**Background**

A field training and trials unit moves sensor sets, water and tools across rough grass where it does not want to send a driver. It needs a four-wheeled unmanned ground vehicle, steered by radio, that carries a load on a flat deck and can free itself when stuck. About ten will be built each year.

**Goals**

- Carry 125 kg for two hours of mixed off-road driving.
- Reach 18 km/h on the level, and climb and park on a short grass bank of 14 degrees, laden.
- Stop within 10 m from top speed on firm, dry ground.
- Turn with the outer front wheel on a radius of 5 m or less.
- Work at 4 km from the operator.
- Pull itself free with 6 kN towards an anchor anywhere up to 10 m away.
- Let two people change the batteries without lifting gear.

**Constraints**

- Loads arrive on carrier frames 1.2 m long, with ISO 9788 stud fittings in two rows 1,030 mm apart. Loading height is at most 1.1 m.
- It runs on the unit's stock tyres, 25 x 10-11.
- For the trailer: at most 2.8 m long, 1.7 m wide with the wheels straight, and 450 kg empty.
- Ground clearance is at least 150 mm, standing laden.
- No circuit exceeds 60 V dc.
- There are emergency stops at both ends and by radio. The vehicle must hold itself when power fails.
- It works in rain and mud and is hosed down.
- Parts and labour should stay below 30,000 euros a vehicle, and tooling for the whole series below 3,000 euros.
- The maker is a small frame and sheet-metal shop with two fitters. It can pay for simple jigs and formers, but not for hard tooling.

The designer's answer:

**What the grass bank asks of the wheels**

My running list of masses comes to about 510 kg, not 450, so I size everything at 635 kg laden, or 6.23 kN. I take soft grass to resist with a tenth of the weight. The 14 degree bank then needs 6.23 x (0.24 + 0.10) = 2.1 kN, which is 330 N m at each of two driven wheels on a 310 mm tyre. For the structure I allow three times the standing wheel load: 635 / 4 x 9.81 x 3 = 4.7 kN.

Hub motors would save the shafts, but each would have to make those 330 N m directly and would ride unsprung. I choose two inboard motors behind, each with a 7.5:1 worm reducer. A 4 kW motor gives 27 N m at 1,400 rpm, so each wheel gets 184 N m continuously after losses, and 370 at peak. The reducer is rated at 320 and 550 N m, the half-shaft at 400. Wheel speed is 1,400 / 7.5 = 187 rpm, or 21.9 km/h.

Each motor has a spring-applied brake of 40 N m. That is 300 N m at the wheel and 1.94 kN for the pair, enough for 18 degrees. A hand release, reached through the rear arch, lets a dead vehicle be pushed.

**Turning without tearing the turf**

Skid steering needs no knuckles, but sliding four tyres round at a friction of 0.7 takes 0.7 x 6.23 kN x 0.93 m = 4.1 kN m. With two driven wheels 1.26 m apart that is about 1,000 N m each, so it is out. I steer the front wheels with a quad rack. The 56 N m gearmotor on a pinion of 17 mm radius gives 3.2 kN after losses. Scrubbing a front tyre at standstill, with an effective radius of 0.1 m, takes 0.7 x 1.56 kN x 0.1 m = 110 N m; on steering arms of about 124 mm, two need 1.8 kN. The rack moves 112 mm at 53 mm/s, so lock to lock takes about 2 s.

**Keeping the heavy things sprung**

A live rear axle would carry two drive units of 45 kg on the tyres. Trailing arms leave them on the frame. Each arm is 50 x 50 x 3 S355 tube. The wheel stands 180 mm outboard of it, so a 4.7 kN bump twists it with 840 N m, a shear of 63 MPa in the plain tube.

In front, a double wishbone would need a second arm and another ball joint on each side. I use one welded wishbone and a strut, whose top sits in a hoop on a bolted bridge across the nose. Once the riveted nose lid is off, the bridge is held by four M8 bolts and the top-mount screws. Guard tubes run close beside the front wheels, on the inboard side. To keep the steered tyres clear of them, the dampers stop the travel at about 80 mm up and 45 down.

All four corners share hub, bearing housing, carrier plate, disc and caliper. That makes forty of each a year, which suits turning and laser cutting and serves the cost aim. Cast knuckles would need patterns for twenty pieces a year; I weld them from 10 mm plate instead.

The service brake is a 750 N actuator on a 160:60 lever. It puts 2 kN on a 19 mm master cylinder, which makes 70 bar and about 0.6 g.

**Batteries that leave by the side**

Four kilowatts on average for two hours is 8 kWh. Two 51.2 V, 100 Ah modules hold 10.2. At 46 kg each, lifting them out over a deck almost a metre high is no job for two people, so each slides out through its own side door. This decides the frame. Deep side members at the hull's edge would bar the way, so I set two rails on each side of the middle, 426 mm apart across the vehicle, at heights of 255 and 620 mm. The gap between lower and upper rail is 325 mm; the modules are 220 mm tall. Rails are 40 x 40 x 2 S355, sawn, drilled in jigs and welded.

The 1,030 mm stud rows put cargo tracks on the hull's top edges, so the deck can stay open in the middle and the controllers can be reached from above. The price is that the top rails, 30 x 30 x 2 S235, span 1,170 mm. Half the payload, spread by its frame, bends each with 613 x 1.17 / 8 = 90 N m. At a section weakened by a nut hole, about 1,400 mm³, that is 64 MPa, or 190 in a jolt of 3 g, against 235.

**A winch that pulls above its seat**

The winch is rated at 11 kN on a bare drum. With the rope wound in, 280 N m at 40 mm gives 7 kN. Its rope runs 88 mm above the middle of its beam, so the beam must resist twist as well as bending. A 120 x 60 x 4 closed tube does both: bending is about 30 MPa and shear about 11. A flat plate of the same weight would twist some thirty times as far.

**A hull for ten vehicles a year**

Panels are 2 and 3 mm 5052 sheet, laser-cut, folded where needed, and mostly screwed into rivet nuts; the 2 mm tube walls are too thin for M6 threads. Panel holes are 9 mm, to take up the scatter of a welded frame. Cut edges are broken by 0.4 mm before painting, by hand at bends and flanges.

The raised door surrounds are the one hard shape. Injection tools would eat the tooling budget many times over for twenty pieces a year. Vacuum-formed ASA needs only a simple form for each side, and asks for 8 degrees of draft and generous radii. Two small faceted flank covers are sintered in PA12, with no tool at all.

**Wires, stops and water**

At 48 V the traction current is high: up to 400 A through isolator, fuse and contactor. I keep those links short on one tray, with power and signal bundles tied to a shelf below. Steering and brake are fed ahead of the main fuse and contactor, so a stop cannot take them away. Two buttons on the tail, one on the nose, the radio stop, the scanner and a watchdog all open one safety relay. It disables traction and applies the service brake at once; after 3 s it drops the contactor, and the parking brakes close by then at the latest. The winch would pull on for those 3 s, so its control line runs through the relay as well and is cut at once too. Braided hoses run to the calipers, one circuit for each axle.

**Building and servicing it**

The frame is welded, coated, and waxed inside through its drain holes before any rivet nut goes in. Drives and rear arms come first, then steering, brake, front wall, nose sides and front suspension. The cable shelf goes in before the electronics tray covers it. Hull, batteries, doors, decks and wheels follow. In service the doors lift off two pins after quarter-turn latches, and two bolts and two plugs free each battery.

**Against the brief**

- Payload 125 kg: on a carrier frame the top rails stand a 3 g jolt, 190 MPa against 235; fatigue at their nut holes and welds is still to be worked out. A load concentrated at mid-span doubles the rail stress, so it needs a spreader.
- Two hours: 10.2 / 4 = 2.6 h on the estimated draw, but barely 2 h if a fifth of the charge is kept back; to be tested.
- Speed: met, 21.9 km/h; even soft grass takes only 97 of the 184 N m at each driven wheel.
- Bank of 14 degrees: torque is enough for 16 and the brakes for 18. With half the weight on the driven wheels, the climb takes a friction of 0.7: missed on wet grass, to be tested on dry turf. Driving all four wheels would halve that friction but add some 90 kg; the buyer is to say whether the winch may help it up a wet bank. Without a time limit it climbs only about 5 degrees.
- Stopping: 3.1 m at 0.6 g plus 5.3 m while the actuator strokes, so about 8.5 m; to be tested.
- Turning radius: met by calculation, 1,855 / sin 25° = 4.4 m.
- Radio at 4 km: the bought set is rated for exactly that; to be tested.
- Winch: 7 kN on a full drum and 12 m of rope are enough; the beam's wall round the rear screws is to be proof-tested.
- Battery change: no lifting gear is needed to slide a module out, but its 46 kg exceeds the usual guide for two people, 2/3 x 2 x 25 = 33 kg. The lift is to be assessed before release; if it fails, each module must be split.
- Stud rows and tyres: met, 1,030 mm apart on tracks 1,380 mm long, and 25 x 10-11. Loading height: met, 974 mm.
- Length 2.52 m and width 1.50 m: met.
- Empty mass: missed, about 510 kg against 450, to be weighed with the front spring brakes on. The buyer is to say whether the batteries may ride in the towing vehicle, which leaves 510 - 2 x 46 = 418 kg, and whether the parked trailer bears the full mass, since the vehicle needs them to drive on and off.
- Clearance: met, 192 mm under the drive cradle's screws, about 170 laden.
- Voltage: 58.4 V at full charge; to be tested with the motors braking downhill into full batteries.
- Emergency stops: fitted at both ends and by radio; the stop chain is to be tested. The radio stop has no stated range, so a receiver rated for 4 km must be specified.
- Holding without power: missed on wet grass. The spring-applied parking brakes are strong enough for 18 degrees, unless a hand release is left latched; grip is to be tested. On 14 degrees the rear wheels alone need a friction of 0.24 / 0.97 / 0.5 = 0.5, too much for wet grass. With all four braked it takes 0.24 / 0.97 = 0.25, to be tested on wet grass, so the front wheels must get spring-applied brakes too, of 1.5 / 4 x 0.31 = 0.12 kN m each. Still to be worked out are their calipers, what holds these off while driving, and one sprung handle at the tail that frees all four, in place of the latching releases.
- Rain and hosing: to be tested. Most units are IP65 or better. The main fuse holder, the winch and the position receiver on the deck are sealed to IP66 as well, since a holder with only a cover, or a unit without a rating, may let the hose's jet in.
- Cost: not costed, and nor is the tooling. Parts and labour are to be priced against 30,000 euros, jigs and forms against 3,000, before release. Shared wheel ends, catalogue quad parts, sawn tube and the vacuum-formed surrounds serve it.

Two more weak spots remain. The motors overhang the drive cradle in front, so it is to be proof-tested for jolts. At full lock and bump the front tyre clears the guard tube by only some 16 mm, an estimate to be tested.

The model that follows does not yet have:
- front spring brakes and tail handle: no release without them;
- a radio stop receiver rated for 4 km;
- whatever the buyer decides on wet banks and the trailer.

design.py (build123d, millimetres) builds the pieces and their assembly, and ends with product, the parts list, where each made piece names the folder of its shop programs. Part 1 of 5:

FILE: design.py
"""Four-wheeled unmanned ground vehicle. X forward, Y left, Z up; right-hand pieces are drawn, left-hand ones follow from them."""
import functools
from itertools import cycle, pairwise
from math import asin, cos, degrees, radians, sin, tan

from build123d import *


# ---- Stance
TYRE_R, RIM_R, BEAD_R, BEAD_W = 310, 150, 139.5, 90
TREAD, KNOB_ROWS, CHEVRONS = 13, 32, 22
REAR_X, FRONT_X, TRACK = -900, 955, 1260

# ---- Frame
TUBE, LIGHT, TUBE_WALL = 40, 30, 2
VENT, NUT_HOLE, NUT_HEAD, PANEL_HOLE = 5, 9, 11, 9  # M6 countersunk rivet nuts; the panels' holes take up the frame's 1.5 of scatter
HALF = 530  # half the width over the frame
RAIL_Y, RAIL_Z, WAIST_Z = 213, 255, 620
TAIL_X, NOSE_X = -1100, 1120
BAY_X = (-450, 495)  # the two full-width cross members
DECK_Z, DECK_X, SHELF_Z, NOSE_Z = 960, (-860, 903), 824, 735
FLOOR_Z, RAIL_TOP, WAIST_TOP = RAIL_Z - TUBE / 2, RAIL_Z + TUBE / 2, WAIST_Z + TUBE / 2
RAIL_IN, RAIL_OUT = RAIL_Y - TUBE / 2, RAIL_Y + TUBE / 2
SILL_Y, EDGE_Y, ROOF_Z = HALF - TUBE / 2, HALF - LIGHT / 2, DECK_Z - LIGHT / 2
CRUSH_M8, CRUSH_M12 = (9, 16), (14, 22)  # bore and outside of the sleeves under through bolts
BUMPER_HALF, DAMPER_BEAM_X, DAMPER_BEAM_HALF, BAY_BAR_X, BEAM_WALL = 300, -700, 485, 70, 4

# ---- Hull
SKIN, DECK_T = 2, 3
EDGE_BREAK = 0.4  # the chamfer on cut edges that a hand meets
SLANT, SLANT_FOOT_X = 19, 514  # the front wall's lean, and its face at the top of the rails
SKIRT_Z, FENDER_Z, WALL_TOP = 246, 798, 835
ARCH = [(-478, SKIRT_Z, 3), (-497, 555, 270), (-722, 708, 330), (-955, 695, 400), (TAIL_X - SKIN, 612, 3)]
POD_CENTRE, POD_R = (290, 1075), 845  # the door surround's lower edge is one arc
POD_CORNERS = [(-700, 957), (-700, 150), (470, 150), (688, 785), (638, 957)]
POD_H, POD_WALL, POD_DRAFT, POD_ROUND, POD_FLOOR = 48, 3, 8, 20, 26
DOOR_R, DOOR_TOP, DOOR_FRONT = 782, 910, 482
DOOR_T, DOOR_GAP, DOOR_BACK, DOOR_LEDGE = 3, 3, 32, 30
SEAL_W, SEAL_H, DOOR_FRAME_Z, LEDGE_ROW = 10, 8.7, POD_FLOOR - POD_WALL - DOOR_T, 12
POD_SCREWS = [*((x, DOOR_TOP - LEDGE_ROW) for x in (-400, 0, 460)), (DOOR_FRONT - LEDGE_ROW, 640),
              *((x, POD_CENTRE[1] - ((DOOR_R - LEDGE_ROW) ** 2 - (x - POD_CENTRE[0]) ** 2) ** 0.5) for x in (-340, 0, 460))]
DOOR_PINS, PIN_D = [(x, DOOR_TOP - LEDGE_ROW) for x in (-350, 410)], 8
RIB, RIB_Z, RIB_ENDS, UPRIGHT_X, UPRIGHT_L = 20, 645, (-300, 435), 170, 210
LATCHES = [(-335, 724, 1), (402, 724, -1)]  # x, z, and the way that the narrow end points
CAM_DEEP = DOOR_BACK + DOOR_T - DOOR_FRAME_Z  # from the door's face to the back of its frame
CAM_L, KEEPER_GAP, KEEPER_W = 30, 20, 20  # the cam catches a tab of the frame that ends so near its axis
PANEL_EYE = (-346, 413)
BLISTER = [(-858, 950), (-858, 835), (-775, 757), (-682, 765), (-632, 850), (-622, 950)]
BLISTER_TOP = [(-790, 940), (-785, 890), (-725, 850), (-700, 843), (-692, 875), (-686, 940)]
BLISTER_H, BLISTER_SCREWS = 45, [(-775, 915), (-700, 915), (-715, 850)]
BLISTER_WALL = 2.5
BLISTER_RIM = 2  # the facets end on an upright rim, and not in a feather edge
FASCIA_HALF, FASCIA_Z, FASCIA_DEEP, FASCIA_CHEEK = 350, (520, 760), 62, 635
LAMP_Y, LAMP_Z, LAMP_W, LAMP_H = 292, 578, 84, 64
FRONT_DECK_X, REAR_DECK_X, DECK_HALF, DECK_LIP, SLOT_PITCH = 600, -496, 498, 42, 45
TRACK_X, TRACK_W, TRACK_H, TRACK_FLOOR, TRACK_PITCH = (-600, 780), 28, 11, 4, 25.4  # airline track for ISO 9788 stud fittings
SCALLOPS = [TRACK_X[0] + 17 + TRACK_PITCH * k for k in range(54)]
LID_X, LID_CLIP = 700, (1027, 185)
BOOM_D, BOOM_Z, BOOM_X, BOOM_PCD = 60, 885, (730, 965), 78
GUARD_D, GUARD_WALL, GUARD_BEND = 35, 2.5, 105
GUARD = [(714, -465, 680), (958, -465, 680), (NOSE_X - TUBE / 2, -265, 400), (NOSE_X - TUBE / 2, -265, RAIL_TOP + 8)]
BLOCK_Z, BLOCK_L, BLOCK_H, BLOCK_W, BLOCK_BOLTS = 722, 140, 50, 40, 116

# ---- Wheel ends: Z points outboard from the wheel's middle plane
STUD_PCD, DISC_PCD, HOUSING_PCD = 110, 72, 100  # wheel flange: 4 x M10 x 1.25 on 110, the usual quad pattern
HUB_FACE, HUB_BACK, HUB_SEAT, DISC_Z, DISC_D, DISC_T = -10, -22, -24, -44, 180, 4
BEARING_BORE, BEARING_D, BEARING_Z, DISC_BORE = 30, 55, (-88, -56), 50
JOURNAL, BEARING_SEAT = BEARING_BORE + 0.016, BEARING_D - 0.018  # m5 and N6, ground to 0.004 each way
CARRIER_Z, CARRIER_T, SPIGOT_D = -94, 10, 70
CALIPER_BOLTS, UNION_R, UNION_L = [(84, -28), (84, 28)], 88, 26
SPLINE = (18, 22, 5)  # ISO 14, six splines: root, tip, width

# ---- Suspension
PIVOT_L, PIVOT_D, PIVOT_BORE, PIVOT_Z, LUG_T = 160, 35, 23, 240, 6
SLEEVE_L, SLEEVE_D, SLEEVE_BORE = PIVOT_L + 4, 19.94, 13  # each pair of lugs is welded while bolted to a dummy sleeve
FRONT_REACH, REAR_REACH, DAMPER_REACH, EYE_W = 30, 45, 30, 24
RAKE, STRUT_LEAN = 12, 6
BALL, TIE_BALL, STRUT_TOP = (-30, -92, -116), (-150, 34, -170), (0, 425, -235)  # on the knuckle: forward, up, outboard
STUD_RISE, TAPER_D, TAPER = 22, 16, 1 / 10  # from a ball's centre to the wide end of its stud's taper
BALL_SEAT, BALL_DROP = 34, 6  # the H7 bore for the lower ball joint; the wishbone's middle plane lies so far below the ball
STRUT_ROD, STRUT_D, DAMPER_ROD, SPRING_PILOT = 22, 50, 16, 56
STRUT_BOLTS = [(-40, -350), (-40, -314)]
STRUT_SEATS, COILOVER_SEATS = (-290, -50), (60, 315)
FRONT_SPRING = dict(wire=9, outer=75, active_coils=10.5, free_length=290)  # 22 N/mm
REAR_SPRING = dict(wire=9.5, outer=72, active_coils=11, free_length=304)  # 31 N/mm
FRONT_SWING, REAR_SWING, STRUT_STROKE = (-10, 18), (-9.5, 13), (-40.4, 77.4)
LEG_D, LEG_SPLAY, LEG_Y, APEX_L, APEX_R = 25, 12, 15, 48, 25
ARM_TUBE, ARM_Y, DAMPER_X = 50, 450, -790
BRIDGE_X, BRIDGE_T, BRIDGE_TOP, BRIDGE_BOLTS, HOOP_T, HOOP_W, MOUNT_BOLTS = (821, 935), 8, 682, (853, 903), 10, 78, 52

# ---- Drives
DRIVE_Y, WORM_RISE, REDUCER_FOOT, MOTOR_FACE, OUTPUT_D, OUTPUT_L = 128, 90, 103, 130, 35, 140
CRADLE_T, CRADLE_HOLE = 5, 11
FOOT_BOLTS, MOTOR_PCD, MOTOR_SPIGOT, MOTOR_L, BRAKE_L = (140, 74), 215, 180, 256, 55  # IEC 112 B5 flange
CARDAN_Y, TRUNNION = (238, 495), 21.5
RACK_X, RACK_Z, RACK_BALL_Y, RACK_TRAVEL, PINION_R, PINION_OFF, TOWER_H = 795, 332, 220, 56, 17, 26, 62
RACK_BOLTS, TOWER_PCD, PLATE_T = (76, 190), 84, 8
TIE_START, TIE_END, GAITER_NECK = 120, 36, (43, 56)  # along the tie rod, from the ball at that end
LEVER_X, LEVER_Y, LEVER_Z, LEVER_T, LEVER_ARMS, ACTUATOR_L, BRAKE_STROKE = -385, 125, 316, 8, (60, 160), 300, 70
MASTER_BOLTS, MASTER_ENDS, MASTER_STROKE, CLEVIS_L = [(-26, -165), (26, -165)], (-215, -65), 30, 32
WINCH_X, WINCH_Y, WINCH_FOOT, WINCH_RISE, WINCH_BOLTS, DRUM_R, HOOK_X = 1185, -30, 325, 58, (76, 124), 40, 1281
WINCH_BEAM, KEY_HOLE = (120, 60), 16

# ---- Electrics
BATTERY_X, BATTERY_Z, BATTERY, BATTERY_IN = 282, 348, (315, 445, 220), 36  # the tray lies just above the doorways' lower edge
BATTERY_EARS, BATTERY_POSTS, TOE_Y, PLUG_X, PLUG_TOP = (210, 994), 276, 14, 30, 185
TRAY_X, TRAY_Z, LINK_Z, SHROUD, PHASE_PITCH, PLUS_Y, UNIT_EAR = (-390, 490), 830, 42, 10, 26, 30, 18
TRAY_UNITS = {  # places on the tray; the case's length, width and height
    "Traction controller": ([(385, -140), (385, 140)], (150, 170, 70)), "Isolator": ([(160, -170)], (70, 70, 90)),
    "Contactor": ([(160, 170)], (70, 70, 70)), "Main fuse": ([(160, 0)], (50, 90, 85)), "Branch fuses": ([(68, 65)], (60, 100, 45)),
    "Converter": ([(-280, 140)], (150, 100, 50)), "Steering driver": ([(-70, 140)], (120, 100, 60))}
BOX_AT, BOX, BOX_WALL, BUFFER_H = (-215, -80), (300, 230, 70), 3, 15
BOARD, BOARD_HOLES, BOARD_AT, BOARD_Z = (110, 80, 1.6), (100, 70), [(-50, -52), (-50, 52)], 12
BOARD_SOCKETS = [(48, 0), (29, 32), (0, 32), (-29, 32), (-29, -32), (0, -32), (29, -32)]  # J1 to J7
FRONT_PLUGS, SIDE_PLUGS, PLUG_L, BOX_EARS, BOX_SCREWS = (-80, -40, 0, 40, 80), (42, 82), 48, (240, 256), (282, 212)
BOX_UNITS, BOX_UNIT_SCREWS, TRAY_PORTS = {"Safety relay": (62, -75), "Radio": (62, 75)}, 84, [(68, -170), (62, -25), (20, -140), (20, -80), (20, -20)]
SHELF_X, SHELF_TOP, SHELF_PORT = (-425, 470), WAIST_TOP + SKIN, (-185, 55)
LANES, TIE_STATIONS, BUNDLE = (-108, 0, 108), (-390, -150, 120, 360), (38, 20)
FUSE_BOX_X, SCANNER_X, SCANNER_Z = 175, 960, 890
DECK_UNITS = {"Mast": (-625, -221), "Position antenna": (-795, -150), "Rear camera": (-800, -290), "Stop antenna": (-750, 130)}
STOP_Y, STOP_Z, KEY_Y, NOSE_STOP = 400, 740, 120, (1087, FASCIA_HALF, 690)
WALL_PORTS, WINCH_PORT = [(-130, 790), (215, 790)], (-145, 505)
BULKHEAD_PORTS, NOSE_PORT, HOSE_ROW, CLIP_REACH = [(-380, 330), (380, 330)], (885, 400), (-780, -900), 14

X, Y, Z = Vector(1, 0, 0), Vector(0, 1, 0), Vector(0, 0, 1)
CUT, KEEP = Mode.SUBTRACT, Mode.INTERSECT
SIDES = (-1, 1)


def slant_x(z, behind=0):
    """The front wall's face at height z, or a plane so far behind it."""
    return SLANT_FOOT_X + (z - RAIL_TOP) * tan(radians(SLANT)) - behind / cos(radians(SLANT))


def seat(point, way):
    """A place whose Z points the given way: a screw's head lies on that side."""
    return Plane(point, z_dir=way).location


def both(places, flip="y"):
    """Places on the right side, then on the left, for a piece that is symmetric across its own axis flip."""
    places = [places] if isinstance(places, Location) else list(places)
    image = lambda v: Vector(v.X, -v.Y, v.Z)
    return places + [Plane(image(p.origin), image(p.x_dir) * (-1 if flip == "x" else 1), image(p.z_dir) * (-1 if flip == "z" else 1)).location for p in map(Plane, places)]


def on(frames, places):
    """The same places in each of several frames."""
    return [f * p for f in frames for p in ([places] if isinstance(places, Location) else places)]


def circle_of(pcd, z, count=4, start=45):
    return [Rot(0, 0, start + 360 / count * k) * Pos(pcd / 2, 0, z) for k in range(count)]


def corners_of(size, z):
    return [Pos(a * size[0] / 2, b * size[1] / 2, z) for a in SIDES for b in SIDES]


# ---- Frames of the sub-assemblies
OVER = Rot(180, 0, 0)
FLANK = Pos(0, -HALF - SKIN, 0) * Rot(90, 0, 0)  # on the side panel: forward, up, outward
KNUCKLE = Pos(FRONT_X, -TRACK / 2, TYRE_R) * Rot(0, -RAKE, 0) * Rot(90, 0, 0)
REAR_HUB = Pos(REAR_X, -TRACK / 2, TYRE_R) * Rot(90, 0, 0) * Rot(0, 0, 180)
STRUT_ON_KNUCKLE = Pos(STRUT_TOP) * Rot(-90 - STRUT_LEAN, 0, 0)
STRUT = KNUCKLE * STRUT_ON_KNUCKLE
TOP_MOUNT = Pos(STRUT.position) * Rot(0, -RAKE, 0)
BALL_AT, TIE_AT, RACK_END = (KNUCKLE * Pos(BALL)).position, (KNUCKLE * Pos(TIE_BALL)).position, Vector(RACK_X, -RACK_BALL_Y, RACK_Z)
FRONT_PIVOT = Vector(BALL_AT.X, -RAIL_OUT - FRONT_REACH, PIVOT_Z)
REAR_PIVOT = Vector(BAY_X[0] - TUBE / 2 - REAR_REACH, -400, PIVOT_Z)
ARM_ENDS = (REAR_X - REAR_PIVOT.X - ARM_TUBE / 2 - 8, 30)
WISHBONE_DIP = asin(BALL_DROP / (BALL_AT - FRONT_PIVOT).length)
WISHBONE = Plane(FRONT_PIVOT, x_dir=BALL_AT - FRONT_PIVOT, z_dir=(BALL_AT - FRONT_PIVOT).cross(X)).location * Rot(0, degrees(WISHBONE_DIP), 0)
WISHBONE_L, TIE_L = BALL_DROP / tan(WISHBONE_DIP), (TIE_AT - RACK_END).length
LEG_L = (WISHBONE_L - APEX_L) / cos(radians(LEG_SPLAY))
TIE = Plane(RACK_END, x_dir=TIE_AT - RACK_END, z_dir=(TIE_AT - RACK_END).cross(Plane(KNUCKLE).x_dir)).location
GAITER = Plane(RACK_END + Y * RACK_BALL_Y, x_dir=Y.cross(TIE_AT - RACK_END).cross(Y), z_dir=-Y).location
LOW_EYE = Vector(DAMPER_X, -ARM_Y, PIVOT_Z + ARM_TUBE / 2 + DAMPER_REACH)
TOP_EYE = Vector(DAMPER_BEAM_X - TUBE / 2 - DAMPER_REACH, -ARM_Y, WAIST_TOP + TUBE / 2)
COILOVER, COILOVER_L = Plane(LOW_EYE, x_dir=Y.cross(TOP_EYE - LOW_EYE), z_dir=TOP_EYE - LOW_EYE).location, (TOP_EYE - LOW_EYE).length
COILOVER_STROKE = sorted(round((TOP_EYE - REAR_PIVOT - (LOW_EYE - REAR_PIVOT).rotate(Axis.Y, a)).length - COILOVER_L, 1) for a in REAR_SWING)
BLOCK = Pos(slant_x(BLOCK_Z), GUARD[0][1], BLOCK_Z) * Rot(0, SLANT, 0) * Rot(90, 0, 0)  # off the wall, up the wall, outboard
DRIVES = both(Pos(REAR_X, -DRIVE_Y, TYRE_R))
MOTOR = Pos(MOTOR_FACE, 0, WORM_RISE) * Rot(0, 90, 0) * Rot(0, 0, 90)  # on the reducer: left, up, forward
RACK = Pos(RACK_X, 0, RACK_Z)
TOWER = RACK * Pos(-PINION_OFF, 0, TOWER_H)
LEVER = Pos(LEVER_X, LEVER_Y, LEVER_Z)
MASTER, ACTUATOR = (LEVER * Pos(arm, 0, 0) for arm in LEVER_ARMS)
WINCH = Pos(WINCH_X, WINCH_Y, WINCH_FOOT + WINCH_RISE)
CONTROL_BOX = Pos(*BOX_AT, TRAY_Z + BUFFER_H)
BATTERY_TRAY = Pos(BATTERY_X, 0, BATTERY_Z)
OUTRIGGER_Y = (HALF - TUBE + RAIL_OUT) / 2
POST_BEHIND = SKIN + LIGHT / 2
ROOF_BARS = (DECK_X[0] + LIGHT / 2, -703, -520, slant_x(DECK_Z - LIGHT, POST_BEHIND), DECK_X[1] - LIGHT / 2)

# ---- Rows of panel screws
BELLY_ROW, TRAY_ROW, NOSE_ROW, NOSE_POST_ROW = (-390, 20, 430), (-340, 25, 390), (690, 1010), (330, 700)
TOP_ROW, SHELF_ROW, SILL_ROW, POST_ROW = (-602, -330, -40, 220, 560, 800, 860), (-1040, -590), (-410, -180), (425, 860)
TRACK_ROW, STRIP_ROW, DECK_ROW = tuple(SCALLOPS[2::7]), (-835, 885), (-440, 440)
SKID_ROW, NOSE_PLATE_ROW, SILL_DRAINS, WAIST_DRAINS = (550, 795, 1045), (365, 515), (-300, 340), (-1000, -550, 600, 1050)
TAIL_ROW, TAIL_POST_ROW, BULKHEAD_ROW, FASCIA_ROW, WALL_ROW = (-300, 300), (430, 700), (330, 560), (550, 670), (330, 560)
FUSE_BOX_ROW, CABLE_SHELF_ROW, SWITCH_ROW = (FUSE_BOX_X - 45, FUSE_BOX_X + 95), (-230, 280), (400, 480)
WALL_WAY = Plane(BLOCK).x_dir
PANEL_SCREWS = {
    "belly": [seat((x, s * y, FLOOR_Z - DECK_T), -Z) for x in BELLY_ROW for y in (RAIL_Y, SILL_Y) for s in SIDES],
    **{name: [seat((x, s * (HALF + SKIN), z), s * Y) for x, z in [*((x, ROOF_Z) for x in TOP_ROW[:7 if s < 0 else 5]), *((x, SHELF_Z - LIGHT / 2) for x in SHELF_ROW),
                                                                  *((x, RAIL_Z + 3) for x in SILL_ROW), *((BAY_X[0], z) for z in POST_ROW)]] for name, s in (("right", -1), ("left", 1))},
    "scanner": [seat((x, HALF + SKIN + LUG_T, ROOF_Z), Y) for x in TOP_ROW[5:]],
    **{name: [seat((x, s * (RAIL_OUT + SKIN), z), s * Y) for x, z in [*((x, WAIST_Z) for x in NOSE_ROW), *((NOSE_X - TUBE / 2, z) for z in NOSE_POST_ROW)]] for name, s in (("nose right", -1), ("nose left", 1))},
    **{name: [seat((x, s * (RAIL_OUT + DECK_T), WAIST_Z), s * Y) for x in TRAY_ROW] for name, s in (("tray right", -1), ("tray left", 1))},
    "wall": [seat((slant_x(z), s * GUARD[0][1], z), WALL_WAY) for z in WALL_ROW for s in SIDES],
    "bulkhead": [seat((BAY_X[0] + TUBE / 2 + SKIN, s * SILL_Y, z), X) for z in BULKHEAD_ROW for s in SIDES],
    "fascia": [seat((NOSE_X + DECK_T, s * RAIL_Y, z), X) for z in FASCIA_ROW for s in SIDES],
    "tail": [*(seat((x - SKIN, y, z), -X) for x, z in ((DECK_X[0], ROOF_Z), (TAIL_X, SHELF_Z - LIGHT / 2)) for y in TAIL_ROW), *(seat((TAIL_X - SKIN, s * RAIL_Y, z), -X) for z in TAIL_POST_ROW for s in SIDES)],
    "deck": [Pos(x, y, DECK_Z + DECK_T) for x in ROOF_BARS for y in DECK_ROW],
    "strip": [Pos(x, s * EDGE_Y, DECK_Z + DECK_T) for x in STRIP_ROW for s in SIDES],
    "skid": [seat((x, s * RAIL_Y, FLOOR_Z - DECK_T), -Z) for x in SKID_ROW for s in SIDES],
    "nose plate": [seat((NOSE_X - TUBE - SKIN, s * RAIL_Y, z), -X) for z in NOSE_PLATE_ROW for s in SIDES],
    "shelf": [Pos(x, s * RAIL_Y, SHELF_TOP) for x in CABLE_SHELF_ROW for s in SIDES],
    "fuse box": [seat((x, HALF - LIGHT - 4, ROOF_Z), -Y) for x in FUSE_BOX_ROW],
    "winch switch": [seat((NOSE_X + 4, -RAIL_Y, z), X) for z in SWITCH_ROW],
    **{name: [seat((x, s * (ARM_Y - ARM_TUBE / 2 - SKIN), PIVOT_Z), -s * Y) for x in HOSE_ROW] for name, s in (("hose right", -1), ("hose left", 1))},
}
GRIPS = {**dict.fromkeys(PANEL_SCREWS, SKIN), **dict.fromkeys(("belly", "skid", "tray right", "tray left", "fascia", "deck", "strip"), DECK_T), "scanner": SKIN + LUG_T, "fuse box": 4, "winch switch": 4}
RIVET_NUTS = [p * Pos(0, 0, -GRIPS[name]) for name, row in PANEL_SCREWS.items() for p in row]
UNIT_SCREWS = [Pos(x + s * (size[0] / 2 + UNIT_EAR), y, TRAY_Z + 4) for spots, size in TRAY_UNITS.values() for x, y in spots for s in SIDES]
TRACK_NUTS = [Pos(x, s * EDGE_Y, DECK_Z) for x in TRACK_ROW for s in SIDES]
CABLE_TIES = [Pos(x, y, SHELF_TOP) for x in TIE_STATIONS for y in LANES]
BATTERY_BOLTS = on([BATTERY_TRAY], corners_of(BATTERY_EARS, 0))
WALL_RIVETS = [seat((slant_x(z, 16), s * (HALF + SKIN), z), s * Y) for s in SIDES for z in (340, 540, 740)]
LID_RIVETS = [seat((x, s * (RAIL_OUT + SKIN), NOSE_Z - 12), s * Y) for s in SIDES for x in (740, 1040)]
LAMP_SCREWS = [seat((NOSE_X + DECK_T, s * LAMP_Y, LAMP_Z + k * (LAMP_H / 2 + 10)), X) for s in SIDES for k in SIDES]


# ======== Modelling helpers: each adds to, or cuts from, the part that is being built

def rounded(points, closed=True):
    """Lines and arcs through corners (x, y) or (x, y, radius); in space (x, y, z, radius)."""
    spots = [Vector(*p[:3]) if len(p) > 3 else Vector(*p[:2]) for p in points]
    edges, ends = [], []
    for k, (p, at) in enumerate(zip(points, spots)):
        r = p[-1] if len(p) > 2 and (closed or 0 < k < len(points) - 1) else 0
        if r:
            a, b = (spots[k - 1] - at).normalized(), (spots[(k + 1) % len(spots)] - at).normalized()
            half = radians(a.get_angle(b)) / 2
            ends.append((at + a * (r / tan(half)), at + (a + b).normalized() * (r / sin(half) - r), at + b * (r / tan(half))))
        else:
            ends.append((at,))
    for here, there in pairwise(ends + ends[:closed]):
        edges += [Edge.make_three_point_arc(*here)] if len(here) > 1 else []
        edges += [Edge.make_line(here[-1], there[0])] if (here[-1] - there[0]).length > 1e-4 else []
    return Wire(edges)


def plate(points, lo, hi, plane=Plane.XY, mode=Mode.ADD):
    """An outline on a plane, extruded from lo to hi along the plane's normal."""
    with BuildSketch(plane.offset(lo)) as outline:
        add(Face(rounded(points)))
    extrude(outline.sketch, amount=hi - lo, dir=plane.z_dir, mode=mode)


def oblong(xs, ys, r=0):
    return [(xs[0], ys[0], r), (xs[1], ys[0], r), (xs[1], ys[1], r), (xs[0], ys[1], r)]


def span(size, middle=0):
    return middle - size / 2, middle + size / 2


def block(xs, ys, zs, r=0, along="z", mode=Mode.ADD):
    """A box between limits, with the edges along one axis rounded."""
    plane, a, b, (lo, hi) = {"z": (Plane.XY, xs, ys, zs), "x": (Plane.YZ, ys, zs, xs), "y": (Plane.XZ, xs, zs, (-ys[1], -ys[0]))}[along]
    plate(oblong(a, b, r), lo, hi, plane, mode)


def rod(d, lo, hi, way=Z, at=(0, 0, 0), mode=Mode.ADD):
    add(Solid.make_cylinder(d / 2, hi - lo, Plane(Vector(at) + way * lo, z_dir=way)), mode=mode)


def turned(points, place=Location(), mode=Mode.ADD):
    """A half section (radius, z) revolved about the place's Z."""
    with BuildSketch(Plane(place * Plane.XZ.location)) as half:
        add(Face(rounded(points)))
    revolve(half.sketch, Axis(place.position, Plane(place).z_dir), mode=mode)


def bores(places, d, depth):
    """A hole under each place."""
    add([p * Pos(0, 0, -depth) * Solid.make_cylinder(d / 2, depth) for p in places], mode=CUT)


def holes(points, d, way=Z, length=200):
    """A through hole at each point."""
    bores([seat(Vector(p) + way * (length / 2), way) for p in points], d, length)


def folded(points, t, r):
    """The section of a bent sheet that lies to the left of a run of corners, with inside radius r."""
    spots = [Vector(p) for p in points]
    ways = [(b - a).normalized() for a, b in pairwise(spots)]
    near, far = [], []
    for at, a, b in zip(spots, ways[:1] + ways, ways + ways[-1:]):
        turn, off = a.cross(b).Z, Z.cross(a + b) * (t / (1 + a.dot(b)))
        radii = (0, 0) if abs(turn) < 1e-6 else (r + t, r) if turn > 0 else (r, r + t)
        near.append((at.X, at.Y, radii[0]))
        far.append((at.X + off.X, at.Y + off.Y, radii[1]))
    return near + far[::-1]


def cut_edges(part, t):
    """The square edges on both faces of a sheet of thickness t."""
    normals = {}
    for face in part.faces():
        for edge in face.edges():
            normals.setdefault(edge, []).append(face.normal_at(edge @ 0.5))
    return [edge for edge, pair in normals.items() if pair[0].dot(pair[-1]) < 0.5 and abs(edge.length - t) > 0.01]


def box_tube(size, lo, hi, along, wall=TUBE_WALL, wide=None):
    """EN 10219 hollow section on one of the axes."""
    for less, r, mode in ((0, 2 * wall, Mode.ADD), (2 * wall, wall, CUT)):
        limits = [span((wide or size) - less), span(size - less)]
        limits.insert("xyz".index(along), (lo, hi))
        block(*limits, r, along, mode)


def hexagon(af):
    return [(af / 2 / cos(radians(30)) * cos(radians(a)), af / 2 / cos(radians(30)) * sin(radians(a))) for a in range(0, 360, 60)]


def splines(play=0):
    """The ISO 14 section, drawn smaller by the play."""
    root, tip, wide = ((v - play) / 2 for v in SPLINE)
    tooth = [Vector((r * r - wide * wide) ** 0.5, s * wide) for r, s in ((root, -1), (tip, -1), (tip, 1), (root, 1))]
    return [tuple(p.rotate(Axis.Z, a))[:2] for a in range(0, 360, 60) for p in tooth]


# ======== Standard parts

ACROSS_FLATS = {5: 8, 6: 10, 8: 13, 10: 16, 12: 18, 16: 24}


def make_hex_bolt(d, length):
    with BuildPart() as bolt:
        plate(hexagon(ACROSS_FLATS[d]), 0, {6: 4, 8: 5.3, 10: 6.4, 12: 7.5, 16: 10}[d])
        rod(d, -length, 0)
    return bolt.part


def make_cap_screw(d, length):
    with BuildPart() as screw:
        rod({3: 5.5, 4: 7, 5: 8.5, 6: 10, 8: 13, 10: 16, 12: 18}[d], 0, d)
        rod(d, -length, 0)
        plate(hexagon(0.8 * d), 0.45 * d, d, mode=CUT)
    return screw.part


def make_button_screw(d, length):
    head, high = {4: (7.6, 2.2), 5: (9.5, 2.75), 6: (10.5, 3.3), 8: (14, 4.4)}[d]
    with BuildPart() as screw:
        turned([(0, -length), (d / 2, -length), (d / 2, 0), (head / 2, 0), (head / 2, high, 0.8 * high), (0, high)])
        plate(hexagon(0.62 * d), 0.3 * high, high, mode=CUT)
    return screw.part


def make_countersunk_screw():
    """ISO 10642, M6 x 20."""
    with BuildPart() as screw:
        turned([(0, -20), (3, -20), (3, -3.7), (6.7, 0), (0, 0)])
        plate(hexagon(4), -2.5, 0, mode=CUT)
    return screw.part


def make_panel_screw():
    """ISO 7380-2, M6 x 20."""
    with BuildPart() as screw:
        turned([(0, -20), (3, -20), (3, 0), (6.8, 0), (6.8, 1.2), (5.2, 1.2), (4.4, 3.3, 2), (0, 3.3)])
        plate(hexagon(4), 1, 3.3, mode=CUT)
    return screw.part


def nut_section(depth, *bore):
    return [(NUT_HEAD / 2, 0), (NUT_HOLE / 2, (NUT_HOLE - NUT_HEAD) / 2), (NUT_HOLE / 2, -depth), *bore]


def make_rivet_nut(wall):
    """As set, with its neck folded behind the wall."""
    r, fold, end = NUT_HOLE / 2, -wall - 2, -wall - 9
    with BuildPart() as nut:
        turned(nut_section(wall, (6, -wall), (6, fold), (r, fold), (r, end), (3, end), (3, fold), (3.6, fold), (3.6, 0)))
    return nut.part


def make_limiter():
    with BuildPart() as limiter:
        turned([(2.65, -POD_WALL), (3.75, -POD_WALL), (3.75, 0), (7.5, 0), (7.5, 1), (2.65, 1)])
    return limiter.part


def make_surround_spacer():
    with BuildPart() as spacer:
        plate(hexagon(13), 0, DOOR_FRAME_Z)
        rod(5, -10, 0)
        rod(5, DOOR_FRAME_Z - 12, DOOR_FRAME_Z, mode=CUT)
    return spacer.part


def make_clinch_nut():
    with BuildPart() as nut:
        turned([(3, -0.9), (4.35, -0.9), (4.35, 0), (5.5, 0), (5.5, 4), (3, 4)])
    return nut.part


def make_cam_screw():
    with BuildPart() as screw:
        turned([(0, -8), (2, -8), (2, 0), (7, 0), (7, 1), (0, 1)])
        plate(hexagon(7), 1, 4)
    return screw.part


def make_tapping_screw(d, length):
    with BuildPart() as screw:
        turned([(0, -length), (0.1 * d, -length), (d / 2, 0.8 * d - length), (d / 2, 0), (0.95 * d, 0), (0.95 * d, 0.8 * d, 0.35 * d), (0, 0.8 * d)])
        plate(hexagon(0.7 * d), 0.35 * d, d, mode=CUT)
    return screw.part


def make_lock_nut(d):
    high, overall = {5: (4.7, 6.2), 6: (5.2, 7), 8: (6.8, 9.2), 10: (8.4, 11.4), 12: (10.8, 14.4), 16: (14.8, 19.6)}[d]
    with BuildPart() as nut:
        plate(hexagon(ACROSS_FLATS[d]), 0, high)
        rod(0.9 * ACROSS_FLATS[d], high, overall)
        Hole(d / 2)
    return nut.part


def make_flange_nut():
    """DIN 6926, M12."""
    with BuildPart() as nut:
        turned([(0, 0), (13, 0), (13, 2), (8.5, 4.5), (8.5, 16), (0, 16)])
        plate(hexagon(ACROSS_FLATS[12]), 0, 12)
        Hole(6)
    return nut.part


def make_thin_nut(d, af=None, high=None):
    with BuildPart() as nut:
        plate(hexagon(af or ACROSS_FLATS[d]), 0, high or d / 2)
        Hole(d / 2)
    return nut.part


def make_ring(bore, outside, high):
    """A washer, a spacer or the envelope of a coil spring."""
    with BuildPart() as ring:
        rod(outside, 0, high)
        Hole(bore / 2)
    return ring.part


def make_circlip(bore, outside, thick, gap):
    with BuildPart() as clip:
        rod(outside, 0, thick)
        Hole(bore / 2)
        block((0, outside), span(gap), (0, thick), mode=CUT)
    return clip.part


def make_blind_rivet(grip):
    with BuildPart() as rivet:
        turned([(1, 1.4), (4, 1.4, 1.2), (4, 0), (2, 0), (2, -grip), (2.9, -grip), (2.9, -grip - 2.5, 1.2), (1, -grip - 2.5)])
    return rivet.part


def make_key(wide, high, length):
    """DIN 6885 A."""
    with BuildPart() as key:
        with BuildSketch():
            SlotOverall(length, wide)
        extrude(amount=high)
    return key.part


def make_tube_plug(wide, high, wall=TUBE_WALL):
    with BuildPart() as plug:  # its ribs, 0.5 over the bore all round, are drawn pressed flat
        block(span(wide), span(high), (0, 3), 2 * wall)
        block(span(wide - 2 * wall), span(high - 2 * wall), (-10, 0), wall)
        block(span(wide - 2 * wall - 4), span(high - 2 * wall - 4), (-10, 0), 1, mode=CUT)
    return plug.part


def make_hose_clip():
    """The hose runs along X, beside the screw."""
    with BuildPart() as clip:
        block(span(15), (-7.5, CLIP_REACH), (-SKIN, 0))
        block(span(15), span(11, CLIP_REACH), (-SKIN, 9), 5, "x")
        holes([(0, CLIP_REACH, 3.5)], 6, X)
        holes([(0, 0)], 6.4)
    return clip.part


def make_lead_clip():
    """The leads run along Y."""
    with BuildPart() as clip:
        block(span(26), span(20), (0, 2), 3)
        block(span(14), span(10), (0, 14), 3, "y")
        block(span(11), span(10), (2, 12.5), 2, "y", CUT)
    return clip.part


def make_cable_tie():
    wide, high = BUNDLE
    with BuildPart() as tie:
        block(span(4.8), span(wide + 2.6), (-SKIN - 1.3, high + 1.3), 2, "x")
        block(span(8), span(8), (high, high + 5.6))
        block(span(10), span(wide), (-SKIN, high), mode=CUT)
    return tie.part


def make_grommet(sheet):
    with BuildPart() as grommet:
        turned([(13, -sheet - 3), (17.5, -sheet - 3, 2), (17.5, -sheet), (16, -sheet), (16, 0), (20, 0), (20, 3, 1.5), (13, 3)])
    return grommet.part


# ======== Hull

def shield(radius, corners, inset, corner_r):
    """The outline that surround, door and doorway share: an arc below, straight edges above and in front."""
    with BuildSketch() as outline:
        Polygon(*corners, align=None)
        if inset:
            offset(amount=-inset, kind=Kind.INTERSECTION)
        with Locations(POD_CENTRE):
            Circle(radius - inset, mode=KEEP)
        fillet(outline.vertices(), corner_r)
    return outline.sketch


def doorway(inset, corner_r=12, top=DOOR_TOP):
    return shield(DOOR_R, [p[:2] for p in oblong((-700, DOOR_FRONT), (150, top))], inset, corner_r)


@functools.cache
def surround_form(under=0, skirt=0):
    """The solid under the surround's outer face, or under a face so far inside it; skirt draws the wall on downward."""
    lean = tan(radians(POD_DRAFT))
    with BuildPart() as form:
        extrude(Pos(0, 0, -skirt) * shield(POD_R, POD_CORNERS, under - skirt * lean, 32 - under + skirt * lean), POD_H - under + skirt, taper=POD_DRAFT)
        fillet(form.edges().group_by(Axis.Z)[-1], POD_ROUND - under)
        mouth = (POD_H - POD_FLOOR) * lean + under * (1 - lean)
        extrude(-(Pos(0, 0, POD_H - under) * doorway(-mouth, 12 + mouth)).face(), POD_H - POD_FLOOR, taper=POD_DRAFT, mode=CUT)
        fillet(form.faces().filter_by(Plane.XY).sort_by(Axis.Z)[-1].inner_wires()[0].edges(), 3 * POD_WALL - under)
        fillet(form.faces().filter_by(Plane.XY).sort_by(Axis.Z)[1].edges(), POD_WALL + under)
    return form.part


def surround_holes():
    """By their size; they leave the plastic room to grow."""
    return {10: POD_SCREWS, PIN_D + 7: DOOR_PINS}


@functools.cache
def make_door_surround_right():
    with BuildPart() as surround:
        add(surround_form())
        add(surround_form(POD_WALL), mode=CUT)
        extrude(doorway(DOOR_LEDGE), POD_H, mode=CUT)
        for d, points in surround_holes().items():
            holes(points, d)
        split(bisect_by=Plane.XY.offset(0.5))  # it stands on its spacers, just clear of the side panel
    return surround.part


def make_door_surround_left():
    return mirror(make_door_surround_right(), Plane.YZ)


def make_side_panel(as_cut=False):
    front = DECK_X[1] + 4
    with BuildPart() as panel:
        plate([*ARCH, (TAIL_X - SKIN, SHELF_Z + SKIN, 4), (DECK_X[0] - SKIN, SHELF_Z + SKIN, 2), (DECK_X[0] - SKIN, DECK_Z, 2), (front, DECK_Z, 2), (front, FENDER_Z, 3),
               (slant_x(FENDER_Z), FENDER_Z, 3), (SLANT_FOOT_X, RAIL_TOP), (SLANT_FOOT_X, SKIRT_Z, 3)], -SKIN, 0)
        extrude(shield(POD_R, POD_CORNERS, 0, 32), -SKIN)
        extrude(doorway(DOOR_LEDGE + 4), -SKIN, mode=CUT)
        holes([(p.position.X, p.position.Z) for p in PANEL_SCREWS["right"]], PANEL_HOLE)
        holes([(p.position.X, p.position.Z) for p in WALL_RIVETS[:3]], 4.1)
        holes(POD_SCREWS, 5.5)
        holes(BLISTER_SCREWS, 4.5)
        holes([PANEL_EYE], 8)
        if not as_cut:
            chamfer(cut_edges(panel.part, SKIN), EDGE_BREAK)
    return panel.part


def make_door():
    with BuildPart() as door:
        extrude(doorway(DOOR_GAP), DOOR_T / 2, both=True)
        holes([p[:2] for p in LATCHES], 22.3)
        holes([(x + way * 40, z) for x, z, way in LATCHES], 5.3)  # pegs keep the latches from turning
        holes(DOOR_PINS, 6.3)  # plug-welded and dressed flush
    return door.part


def make_door_rib(lo, hi, along):
    with BuildPart() as rib:
        box_tube(RIB, lo, hi, along)
    return rib.part


def make_door_rail():
    return make_door_rib(*RIB_ENDS, "x")


def make_door_upright():
    return make_door_rib(*span(UPRIGHT_L), "y")


def door_pin_profile():
    """From the point to the collar, which bears on the frame; z = 0 is the door's back. An unlatched door drops into the neck and hangs there."""
    r, collar = PIN_D / 2, DOOR_FRAME_Z + DOOR_T - DOOR_BACK
    return [(r - 1.5, -26), (r, -22), (r, -20.5), (r - 1.5, -20.5), (r - 1.5, -16), (r, -12.5), (r, collar), (r + 2, collar), (r + 2, 0)]


def make_door_pin():
    with BuildPart() as pin:
        turned([(0, door_pin_profile()[0][1]), *door_pin_profile(), (3, 0), (3, DOOR_T), (0, DOOR_T)])
    return pin.part


def make_door_frame():
    with BuildPart() as ring:
        extrude(doorway(-6), DOOR_T / 2, both=True)
        extrude(doorway(DOOR_LEDGE), DOOR_T, both=True, mode=CUT)
        for x, z, way in LATCHES:
            block(sorted(x - way * k for k in (KEEPER_GAP, 62)), span(KEEPER_W, z), span(DOOR_T), 8)
        holes(POD_SCREWS, 5.5)
        holes(DOOR_PINS[1:], PIN_D + 0.4)
        with BuildSketch() as slot, Locations(DOOR_PINS[0]):
            SlotOverall(PIN_D + 4, PIN_D + 0.4)
        extrude(slot.sketch, DOOR_T, both=True, mode=CUT)
    return ring.part


def make_door_seal():
    with BuildPart() as seal:  # the door squeezes it from 9 to 6; it is drawn just under its free height
        extrude(doorway(DOOR_LEDGE - SEAL_W, 20), SEAL_H / 2, both=True)
        extrude(doorway(DOOR_LEDGE), SEAL_H, both=True, mode=CUT)
    return seal.part


def make_latch_housing():
    with BuildPart() as housing:
        plate([(-60, -39, 33), (66, -21, 20), (66, 21, 20), (-60, 39, 33)], 0, 5)
        fillet(housing.edges().group_by(Axis.Z)[-1], 3)
        rod(22, 0.2 - CAM_DEEP, 0)
        rod(5, -3, 0, at=(40, 0, 0))
        Hole(6.1)
    return housing.part


def make_latch_handle():
    with BuildPart() as handle:
        plate([(-46, -20, 17), (50, -10, 9), (50, 10, 9), (-46, 20, 17)], 5.1, 12)
        fillet(handle.edges().group_by(Axis.Z)[-1], 3)
        rod(16, 11, 12, at=(-29, 0, 0), mode=CUT)
        rod(12, -CAM_DEEP, 6)
        block(span(8), span(8), (-CAM_DEEP - 2.8, -CAM_DEEP))
        rod(4, -CAM_DEEP - 3, -4, mode=CUT)
    return handle.part


def make_latch_cam():
    with BuildPart() as cam:
        block((-12, 11), span(22), (0, DECK_T), 3)
        plate(folded([(-17, -4), (-6, 0), (6, 0), (17, -4)], DECK_T, 2), -CAM_L, -12, Plane.YZ)  # ramps draw the door onto its seal
        block(span(8.2), span(8.2), (0, DECK_T), mode=CUT)
    return cam.part


@functools.cache
def make_blister_right():
    """A faceted shell: planes lean in from each edge of its rim to the flat top."""
    with BuildPart() as blister:
        for wall, mode in ((0, Mode.ADD), (BLISTER_WALL, CUT)):
            with BuildPart(mode=mode) as facets:
                plate(BLISTER, 0, BLISTER_H - wall)
                for a, b, c, d in zip(BLISTER, BLISTER[1:] + BLISTER, BLISTER_TOP, BLISTER_TOP[1:] + BLISTER_TOP):
                    edge = Vector(*a, BLISTER_RIM)
                    out = (Vector(b) - Vector(a)).cross((Vector(c) + Vector(d)) / 2 + Z * BLISTER_H - edge)
                    split(bisect_by=Plane(edge, z_dir=out).offset(-wall), keep=Keep.BOTTOM)
            if not wall:
                outside = facets.part
        with BuildPart():
            for at in BLISTER_SCREWS:
                rod(11, 0, BLISTER_H - 1, at=at)
            add(Pos(0, 0, -1) * outside, mode=KEEP)
        holes(BLISTER_SCREWS, 3.3, length=30)
    return blister.part


def make_blister_left():
    return mirror(make_blister_right(), Plane.YZ)


def make_front_wall():
    face = Plane((SLANT_FOOT_X, 0, RAIL_TOP), x_dir=WALL_WAY, z_dir=WALL_WAY.cross(Y))  # off the wall, left, up the wall
    up = lambda z: (z - RAIL_TOP) / cos(radians(SLANT))
    with BuildPart() as wall:
        plate(folded([(-28, -HALF), (0, -HALF), (0, HALF), (-28, HALF)], SKIN, SKIN), 3, up(WALL_TOP), face)
        plate(oblong(span(10), span(2 * RAIL_OUT + 8)), 0, up(NOSE_Z + 6), face, CUT)
        bores(PANEL_SCREWS["wall"], PANEL_HOLE, SKIN)
        bores(WALL_RIVETS, 4.1, 3 * SKIN)
        bores(both(BLOCK * seat((0, s * BLOCK_BOLTS / 2, 0), X) for s in SIDES), 9, SKIN)
        bores([seat((slant_x(z), y, z), WALL_WAY) for y, z in WALL_PORTS], 32, SKIN)
    return wall.part


def make_nose_side(as_cut=False):
    low, top = RAIL_TOP + 12, NOSE_Z + SKIN
    with BuildPart() as side:
        plate([(slant_x(low) + 2, low), (NOSE_X - 1, low, 3), (NOSE_X - 1, top), (slant_x(top) + 2, top)], *span(SKIN))
        block(span(64, RACK_X), (0, RACK_Z + 42), span(SKIN), 20, mode=CUT)  # for the tie rod
        for x, s in zip(BRIDGE_X, SIDES):
            block(span(BRIDGE_T + 4, x + s * HOOP_T / 2), (WAIST_TOP - 2, DECK_Z), span(SKIN), 2, mode=CUT)
        holes([(p.position.X, p.position.Z) for p in PANEL_SCREWS["nose right"]], PANEL_HOLE)
        holes([NOSE_PORT], 32)
        holes([(p.position.X, p.position.Z) for p in LID_RIVETS[:2]], 4.1)
        if not as_cut:
            chamfer(cut_edges(side.part, SKIN), EDGE_BREAK)
    return side.part


def make_nose_plate():
    with BuildPart() as shutter:
        block((-SKIN, 0), span(2 * RAIL_OUT - 4), (RAIL_TOP + 6, WAIST_Z - TUBE / 2 - 6), 3, "x")
        holes([(0, p.position.Y, p.position.Z) for p in PANEL_SCREWS["nose plate"]], PANEL_HOLE, X)
        holes([(0, *WINCH_PORT)], 32, X)
    return shutter.part


def make_nose_lid():
    top = NOSE_Z + SKIN
    with BuildPart() as lid:
        plate(folded([(RAIL_OUT, top - 26), (RAIL_OUT, top), (-RAIL_OUT, top), (-RAIL_OUT, top - 26)], SKIN, SKIN), LID_X, NOSE_X - TUBE - 1, Plane.YZ)
        bores(LID_RIVETS, 4.1, 2 * SKIN)
    return lid.part


def make_fascia(as_cut=False):
    t, (low, top) = DECK_T, FASCIA_Z
    front, back, relief = NOSE_X + t, NOSE_X + t - FASCIA_DEEP, 3 * t
    with BuildPart() as fascia:
        plate(folded([(front, low), (front, top), (back, top)], t, 4), *span(2 * (FASCIA_HALF - relief)), Plane.XZ)
        plate(folded([(back, -FASCIA_HALF), (front, -FASCIA_HALF), (front, FASCIA_HALF), (back, FASCIA_HALF)], t, 4), FASCIA_CHEEK, top - relief)
        plate(folded([(FASCIA_HALF - 20, top - t), (FASCIA_HALF, top - t), (FASCIA_HALF, top + 34)], t, 4), back, front - 12, Plane.YZ)  # aerial tab
        for s in SIDES:
            block(span(10, NOSE_X), span(LAMP_W, s * LAMP_Y), span(LAMP_H, LAMP_Z), 10, "x", CUT)
        holes([(back + 26, 0, z) for z in (660, 720)], 6.6, Y, 800)
        holes([NOSE_STOP], 22.5, Y, 20)
        bores(PANEL_SCREWS["fascia"], PANEL_HOLE, t)
        bores(LAMP_SCREWS, 5.5, t)
        if not as_cut:
            chamfer(cut_edges(fascia.part, t), EDGE_BREAK)
    return fascia.part


def make_tail_panel(as_cut=False):
    edge = HALF - 0.5
    with BuildPart() as tail:
        plate(folded([(TAIL_X, 380), (TAIL_X, SHELF_Z), (DECK_X[0], SHELF_Z), (DECK_X[0], DECK_Z - 1)], SKIN, SKIN), -edge, edge, Plane.XZ)
        for s in SIDES:
            plate([(s * 300, 380), (s * edge, 620), (s * edge, 380)], TAIL_X - SKIN, TAIL_X, Plane.YZ, CUT)
        holes([(TAIL_X, y, STOP_Z) for y in (-STOP_Y, 0, KEY_Y, STOP_Y)], 22.5, X, 20)  # IEC 60947-5-1 button holes
        bores(PANEL_SCREWS["tail"], PANEL_HOLE, SKIN)
        if not as_cut:
            chamfer(cut_edges(tail.part, SKIN), EDGE_BREAK)
    return tail.part


def make_bulkhead():
    with BuildPart() as bulkhead:
        block((0, SKIN), span(2 * HALF - 2), (RAIL_TOP + 2, WAIST_Z - TUBE / 2 - 2), 3, "x")
        holes([(0, p.position.Y, p.position.Z) for p in PANEL_SCREWS["bulkhead"]], PANEL_HOLE, X)
        holes([(0, y, z) for y, z in BULKHEAD_PORTS], 32, X)
    return bulkhead.part


def make_belly_plate(as_cut=False):
    with BuildPart() as belly:
        block((BAY_X[0] - TUBE / 2, BAY_X[1] + TUBE / 2), span(2 * HALF - 12), (0, DECK_T), 10)
        holes([(p.position.X, p.position.Y) for p in PANEL_SCREWS["belly"]], PANEL_HOLE)
        holes([(x, s * OUTRIGGER_Y) for x in SILL_DRAINS + BAY_X for s in (0, *SIDES)] + [(x, s * SILL_Y) for x in SILL_DRAINS for s in SIDES], 12)  # drains, of the bay and of the tubes
        if not as_cut:
            chamfer(cut_edges(belly.part, DECK_T), EDGE_BREAK)
    return belly.part


def make_skid_plate(as_cut=False):
    with BuildPart() as skid:
        block((BAY_X[1] + TUBE / 2 + 1, NOSE_X - TUBE / 2), span(2 * RAIL_OUT - 8), (0, DECK_T), 10)
        holes([(p.position.X, p.position.Y) for p in PANEL_SCREWS["skid"]], PANEL_HOLE)
        holes([(x, 0) for x in (*SKID_ROW, FRONT_PIVOT.X)], 12)  # drains
        if not as_cut:
            chamfer(cut_edges(skid.part, DECK_T), EDGE_BREAK)
    return skid.part


def deck_slots(rows, keep_clear=()):
    """Rows of three slots across the deck."""
    with BuildSketch(Plane.XY.offset(DECK_Z)) as slots:
        with Locations([(x, y) for x in rows for y in (-285, 0, 285) if all(abs(x - a) > 22 or abs(y - b) > 155 for a, b in keep_clear)]):
            SlotOverall(270, 7, rotation=90)
    extrude(slots.sketch, DECK_T, mode=CUT)


def make_front_deck(as_cut=False):
    top, front = DECK_Z + DECK_T, DECK_X[1] + DECK_T + 1
    with BuildPart() as deck:
        plate(folded([(front, top - DECK_LIP), (front, top), (FRONT_DECK_X, top), (FRONT_DECK_X, top - 25)], DECK_T, 4), -DECK_HALF, DECK_HALF, Plane.XZ)
        deck_slots([FRONT_DECK_X + 40 + SLOT_PITCH * k for k in range(6)])
        bores(PANEL_SCREWS["deck"], PANEL_HOLE, DECK_T)
        if not as_cut:
            chamfer(cut_edges(deck.part, DECK_T), EDGE_BREAK)
    return deck.part


def make_rear_deck(as_cut=False):
    top = DECK_Z + DECK_T
    with BuildPart() as deck:
        plate(folded([(REAR_DECK_X, top - DECK_LIP), (REAR_DECK_X, top), (DECK_X[0] - SKIN, top)], DECK_T, 4), -DECK_HALF, DECK_HALF, Plane.XZ)
        deck_slots([REAR_DECK_X - 50 - SLOT_PITCH * k for k in range(7)], DECK_UNITS.values())
        holes([(x, y, top) for x, y in DECK_UNITS.values()], 16.5)
        bores(PANEL_SCREWS["deck"], PANEL_HOLE, DECK_T)
        if not as_cut:
            chamfer(cut_edges(deck.part, DECK_T), EDGE_BREAK)
    return deck.part


def make_deck_track():
    with BuildPart() as track:  # a stud fitting drops into a scallop and locks under the lips
        block(TRACK_X, span(TRACK_W), (0, TRACK_H), 1.5, "x")
        block(TRACK_X, span(21), (TRACK_FLOOR, TRACK_H - 3), mode=CUT)
        block(TRACK_X, span(11), (TRACK_FLOOR, TRACK_H), mode=CUT)
        bores([Pos(x, 0, TRACK_H) for x in SCALLOPS], 20, 4)
        with Locations([(x, 0, TRACK_FLOOR) for x in TRACK_ROW]):
            CounterSinkHole(3.3, 6.8, TRACK_FLOOR, 90)
    return track.part


def make_wear_strip():
    with BuildPart() as strip:
        block(DECK_X, span(LIGHT), (0, DECK_T), 3)
        with BuildSketch():
            with Locations([(x, 0) for x in TRACK_ROW + STRIP_ROW if x != TRACK_ROW[3]]):
                SlotOverall(16, 7)  # the strip grows with heat
        extrude(amount=DECK_T, mode=CUT)
        holes([(TRACK_ROW[3], 0)], 6.6)
    return strip.part


def make_guard_tube_right():
    path = rounded([(*p, GUARD_BEND) for p in GUARD], closed=False)
    with BuildPart() as guard:
        with BuildSketch(Plane(GUARD[0], z_dir=X)):
            Circle(GUARD_D / 2)
            Circle(GUARD_D / 2 - GUARD_WALL, mode=CUT)
        sweep(path=path)
    return guard.part


def make_guard_tube_left():
    return mirror(make_guard_tube_right(), Plane.XZ)


def guard_block_outline():
    """The block's side view, with an upright seat for the guard tube."""
    low, high = ((BLOCK.inverse() * Pos(GUARD[0]) * Pos(0, 0, k)).position for k in (-22, 22))
    return [(0, -BLOCK_L / 2, 3), (BLOCK_H, -BLOCK_L / 2, 10), (low.X, low.Y, 3), (high.X, high.Y, 11), (BLOCK_H, BLOCK_L / 2, 10), (0, BLOCK_L / 2, 3)]

def make_guard_block():
    with BuildPart() as bracket:
        plate(guard_block_outline(), *span(BLOCK_W))
        block((10, BLOCK_H - 10), span(BLOCK_BOLTS - 20), span(BLOCK_W), 9, mode=CUT)
        bores([seat((0, s * BLOCK_BOLTS / 2, 0), -X) for s in SIDES], 8, 20)  # M8
    return bracket.part


def make_guard_plug():
    bore = GUARD_D / 2 - GUARD_WALL - 0.25
    with BuildPart() as plug:
        turned([(6, 0), (19, 0), (19, 8), (bore, 8), (bore, 19), (bore - 1, 20), (6, 20)])  # M12
    return plug.part


# ======== Wheels

def both_halves(run):
    return run + [(p[0], -p[1], *p[2:]) for p in run[::-1] if p[1]]


def tyre_carcass():
    """The hollow casing under the tread, with a rib that guards the rim."""
    crown, bead = TYRE_R - TREAD, BEAD_R - 3  # the beads are stretched onto the rim
    outer = [(bead, BEAD_W), (RIM_R + 3, BEAD_W), (RIM_R + 11, BEAD_W + 13), (RIM_R + 17, BEAD_W + 16), (RIM_R + 20, BEAD_W + 14), (204, 131, 62), (crown - 31, 99), (crown - 13, 76), (crown - 4, 44), (crown, 0)]
    inner = [(bead, BEAD_W - 12), (RIM_R + 6, BEAD_W - 9), (192, 110), (226, 108), (crown - 37, 93), (crown - 21, 72), (crown - 12, 42), (crown - 8, 0)]
    turned(both_halves(outer) + both_halves(inner)[::-1])


def make_front_tyre():
    r, pitch = TYRE_R, 360 / KNOB_ROWS
    middle = [(r - 17, -6), (r, -6), (r, 20), (r - 17, 20)]
    inner = [(r - 18, 27), (r - 1, 27), (r - 8, 64), (r - 25, 62)]
    shoulder = [(r - 28, 69), (r - 10, 72), (r - 24, 98), (r - 48, 113), (r - 56, 101)]
    flank = [(r - 64, 106), (r - 61, 111), (r - 76, 118), (r - 79, 113)]
    knobs = [Solid.revolve(Plane.XZ * Face(rounded([(x, s * z) for x, z in section])), wide * pitch, Axis.Z).rotate(Axis.Z, start * pitch)
             for s in SIDES for section, start, wide in ((middle, 0.29 + s / 4, 0.42), (inner, 0.2, 0.62), (shoulder, 0.1, 0.3), (shoulder, 0.6, 0.3), (flank, 0.25, 0.5))]
    with BuildPart() as tyre:
        tyre_carcass()
        add([knob.rotate(Axis.Z, pitch * k) for k in range(KNOB_ROWS) for knob in knobs], clean=False)
    return tyre.part


def make_rear_tyre():
    r, pitch = TYRE_R, 360 / CHEVRONS
    with BuildPart() as chevron:
        plate([(-10, -12), (10, -12), (44, 58), (50, 125), (26, 125), (22, 62)], r - 80, r + 5, Plane.YZ)
        turned([(r - 18, -14), (r, -14), (r, 14), (r - 4, 48), (r - 14, 79), (r - 34, 102), (r - 63, 118), (r - 67, 106), (r - 46, 95), (r - 29, 73), (r - 21, 43)], Rot(0, 0, 180), KEEP)
    pair = [chevron.solid(), chevron.solid().mirror(Plane.XY).rotate(Axis.Z, pitch / 2)]
    with BuildPart() as tyre:
        tyre_carcass()
        add([lug.rotate(Axis.Z, pitch * k + 2) for k in range(CHEVRONS) for lug in pair], clean=False)
    return tyre.part


def make_rim():
    half = [(RIM_R + 1, BEAD_W + 11), (RIM_R, BEAD_W), (BEAD_R, BEAD_W), (BEAD_R, 66), (122, 50)]
    with BuildPart() as rim:
        turned(folded([(r, -z) for r, z in half] + half[::-1], 3.5, 1.5))
        turned(folded([(30, HUB_FACE), (88, HUB_FACE), (120, 14), (120, 34)], 4, 8))
        bores(circle_of(STUD_PCD, 0, start=0), 10.5, 20)
        rod(8, 0, 26, Vector(-1, 0, 1).normalized(), (130, 0, 59))  # valve
    return rim.part


# ======== Outside fittings, bought

def make_headlamp():
    with BuildPart() as lamp:
        block(span(LAMP_W + 14), span(LAMP_H + 34), (-26, 0), 14)
        turned([(0, -26), (44, -26), (36, -72, 30), (16, -78), (16, -88), (0, -88)])
        block(span(LAMP_W - 2), span(LAMP_H - 2), (0, 5), 10)
        bores([Pos(0, s * (LAMP_H / 2 + 10)) for s in SIDES], 5, 12)
    return lamp.part


def make_camera_box():
    """X points forward from the boom's flange."""
    with BuildPart() as camera:
        block((26, 100), span(170), span(120), 10, "x")
        fillet(camera.edges().group_by(Axis.X)[-1], 6)
        block((70, 74), span(176), span(126), 13, "x")
        for s in SIDES:
            rod(36, 97, 100, X, (0, s * 45, 0), CUT)
        bores(on([seat((26, 0, 0), -X)], circle_of(BOOM_PCD, 0)), 6, 14)
    return camera.part


def make_scanner():
    with BuildPart() as scanner:
        block(span(100), span(100), (0, 95), 10)
        bores([seat((x, 50, 45), Y) for x in (-25, 25)], 5, 12)
        bores([seat((x, -50, z), -Y) for x, z in ((-13, 69), (34, 24))], 8, 3)  # its sunk case screws
    return scanner.part


def make_scanner_window():
    with BuildPart() as hood:
        turned([(0, 95), (48, 95), (44, 132), (28, 136), (38, 180), (42, 180), (42, 188, 3), (0, 188)])
    return hood.part


def make_scanner_bracket():
    with BuildPart() as bracket:
        plate([(TOP_ROW[5] - 15, DECK_Z - LIGHT, 5), (SCANNER_X - 40, SCANNER_Z + 20, 5), (SCANNER_X + 40, SCANNER_Z + 20, 5), (SCANNER_X + 40, DECK_Z, 5), (TOP_ROW[5] - 15, DECK_Z, 5)], 0, LUG_T)
        holes([(x, ROOF_Z) for x in TOP_ROW[5:]], 6.6)
        holes([(SCANNER_X + x, SCANNER_Z + 45) for x in (-25, 25)], 6)
    return bracket.part


def make_mast():
    with BuildPart() as mast:
        turned([(0, -16), (8, -16), (8, 0), (15, 0), (15, 8), (9, 16), (9, 320, 6), (0, 320)])
    return mast.part


def make_position_antenna():
    with BuildPart() as antenna:
        turned([(0, -16), (8, -16), (8, 0), (30, 0), (30, 8), (54, 8), (54, 86, 8), (0, 86)])
    return antenna.part


def make_stop_antenna():
    with BuildPart() as antenna:
        turned([(0, -16), (8, -16), (8, 0), (50, 0), (47, 16, 8), (0, 16)])
    return antenna.part


def make_rear_camera_foot():
    with BuildPart() as foot:
        turned([(0, -16), (8, -16), (8, 0), (36, 0), (36, 36, 6), (16, 36), (16, 60), (0, 60)])
    return foot.part


def make_rear_camera():
    with BuildPart() as camera:
        block(span(34), span(34), (60, 140), 6)
        rod(24, 0, 28, -X, (0, 0, 115))
    return camera.part


def make_stop_button():
    with BuildPart() as button:
        turned([(0, -42), (10, -42), (10, -16), (11, -16), (11, 0), (15, 0), (15, 12), (9, 12), (9, 18), (20, 18), (20, 32, 8), (0, 32)])
    return button.part


def make_key_switch():
    with BuildPart() as switch:
        turned([(0, -42), (10, -42), (10, -16), (11, -16), (11, 0), (15, 0), (15, 12, 2), (0, 12)])
        block(span(22), span(4), (10, 38), 6, "y")
    return switch.part
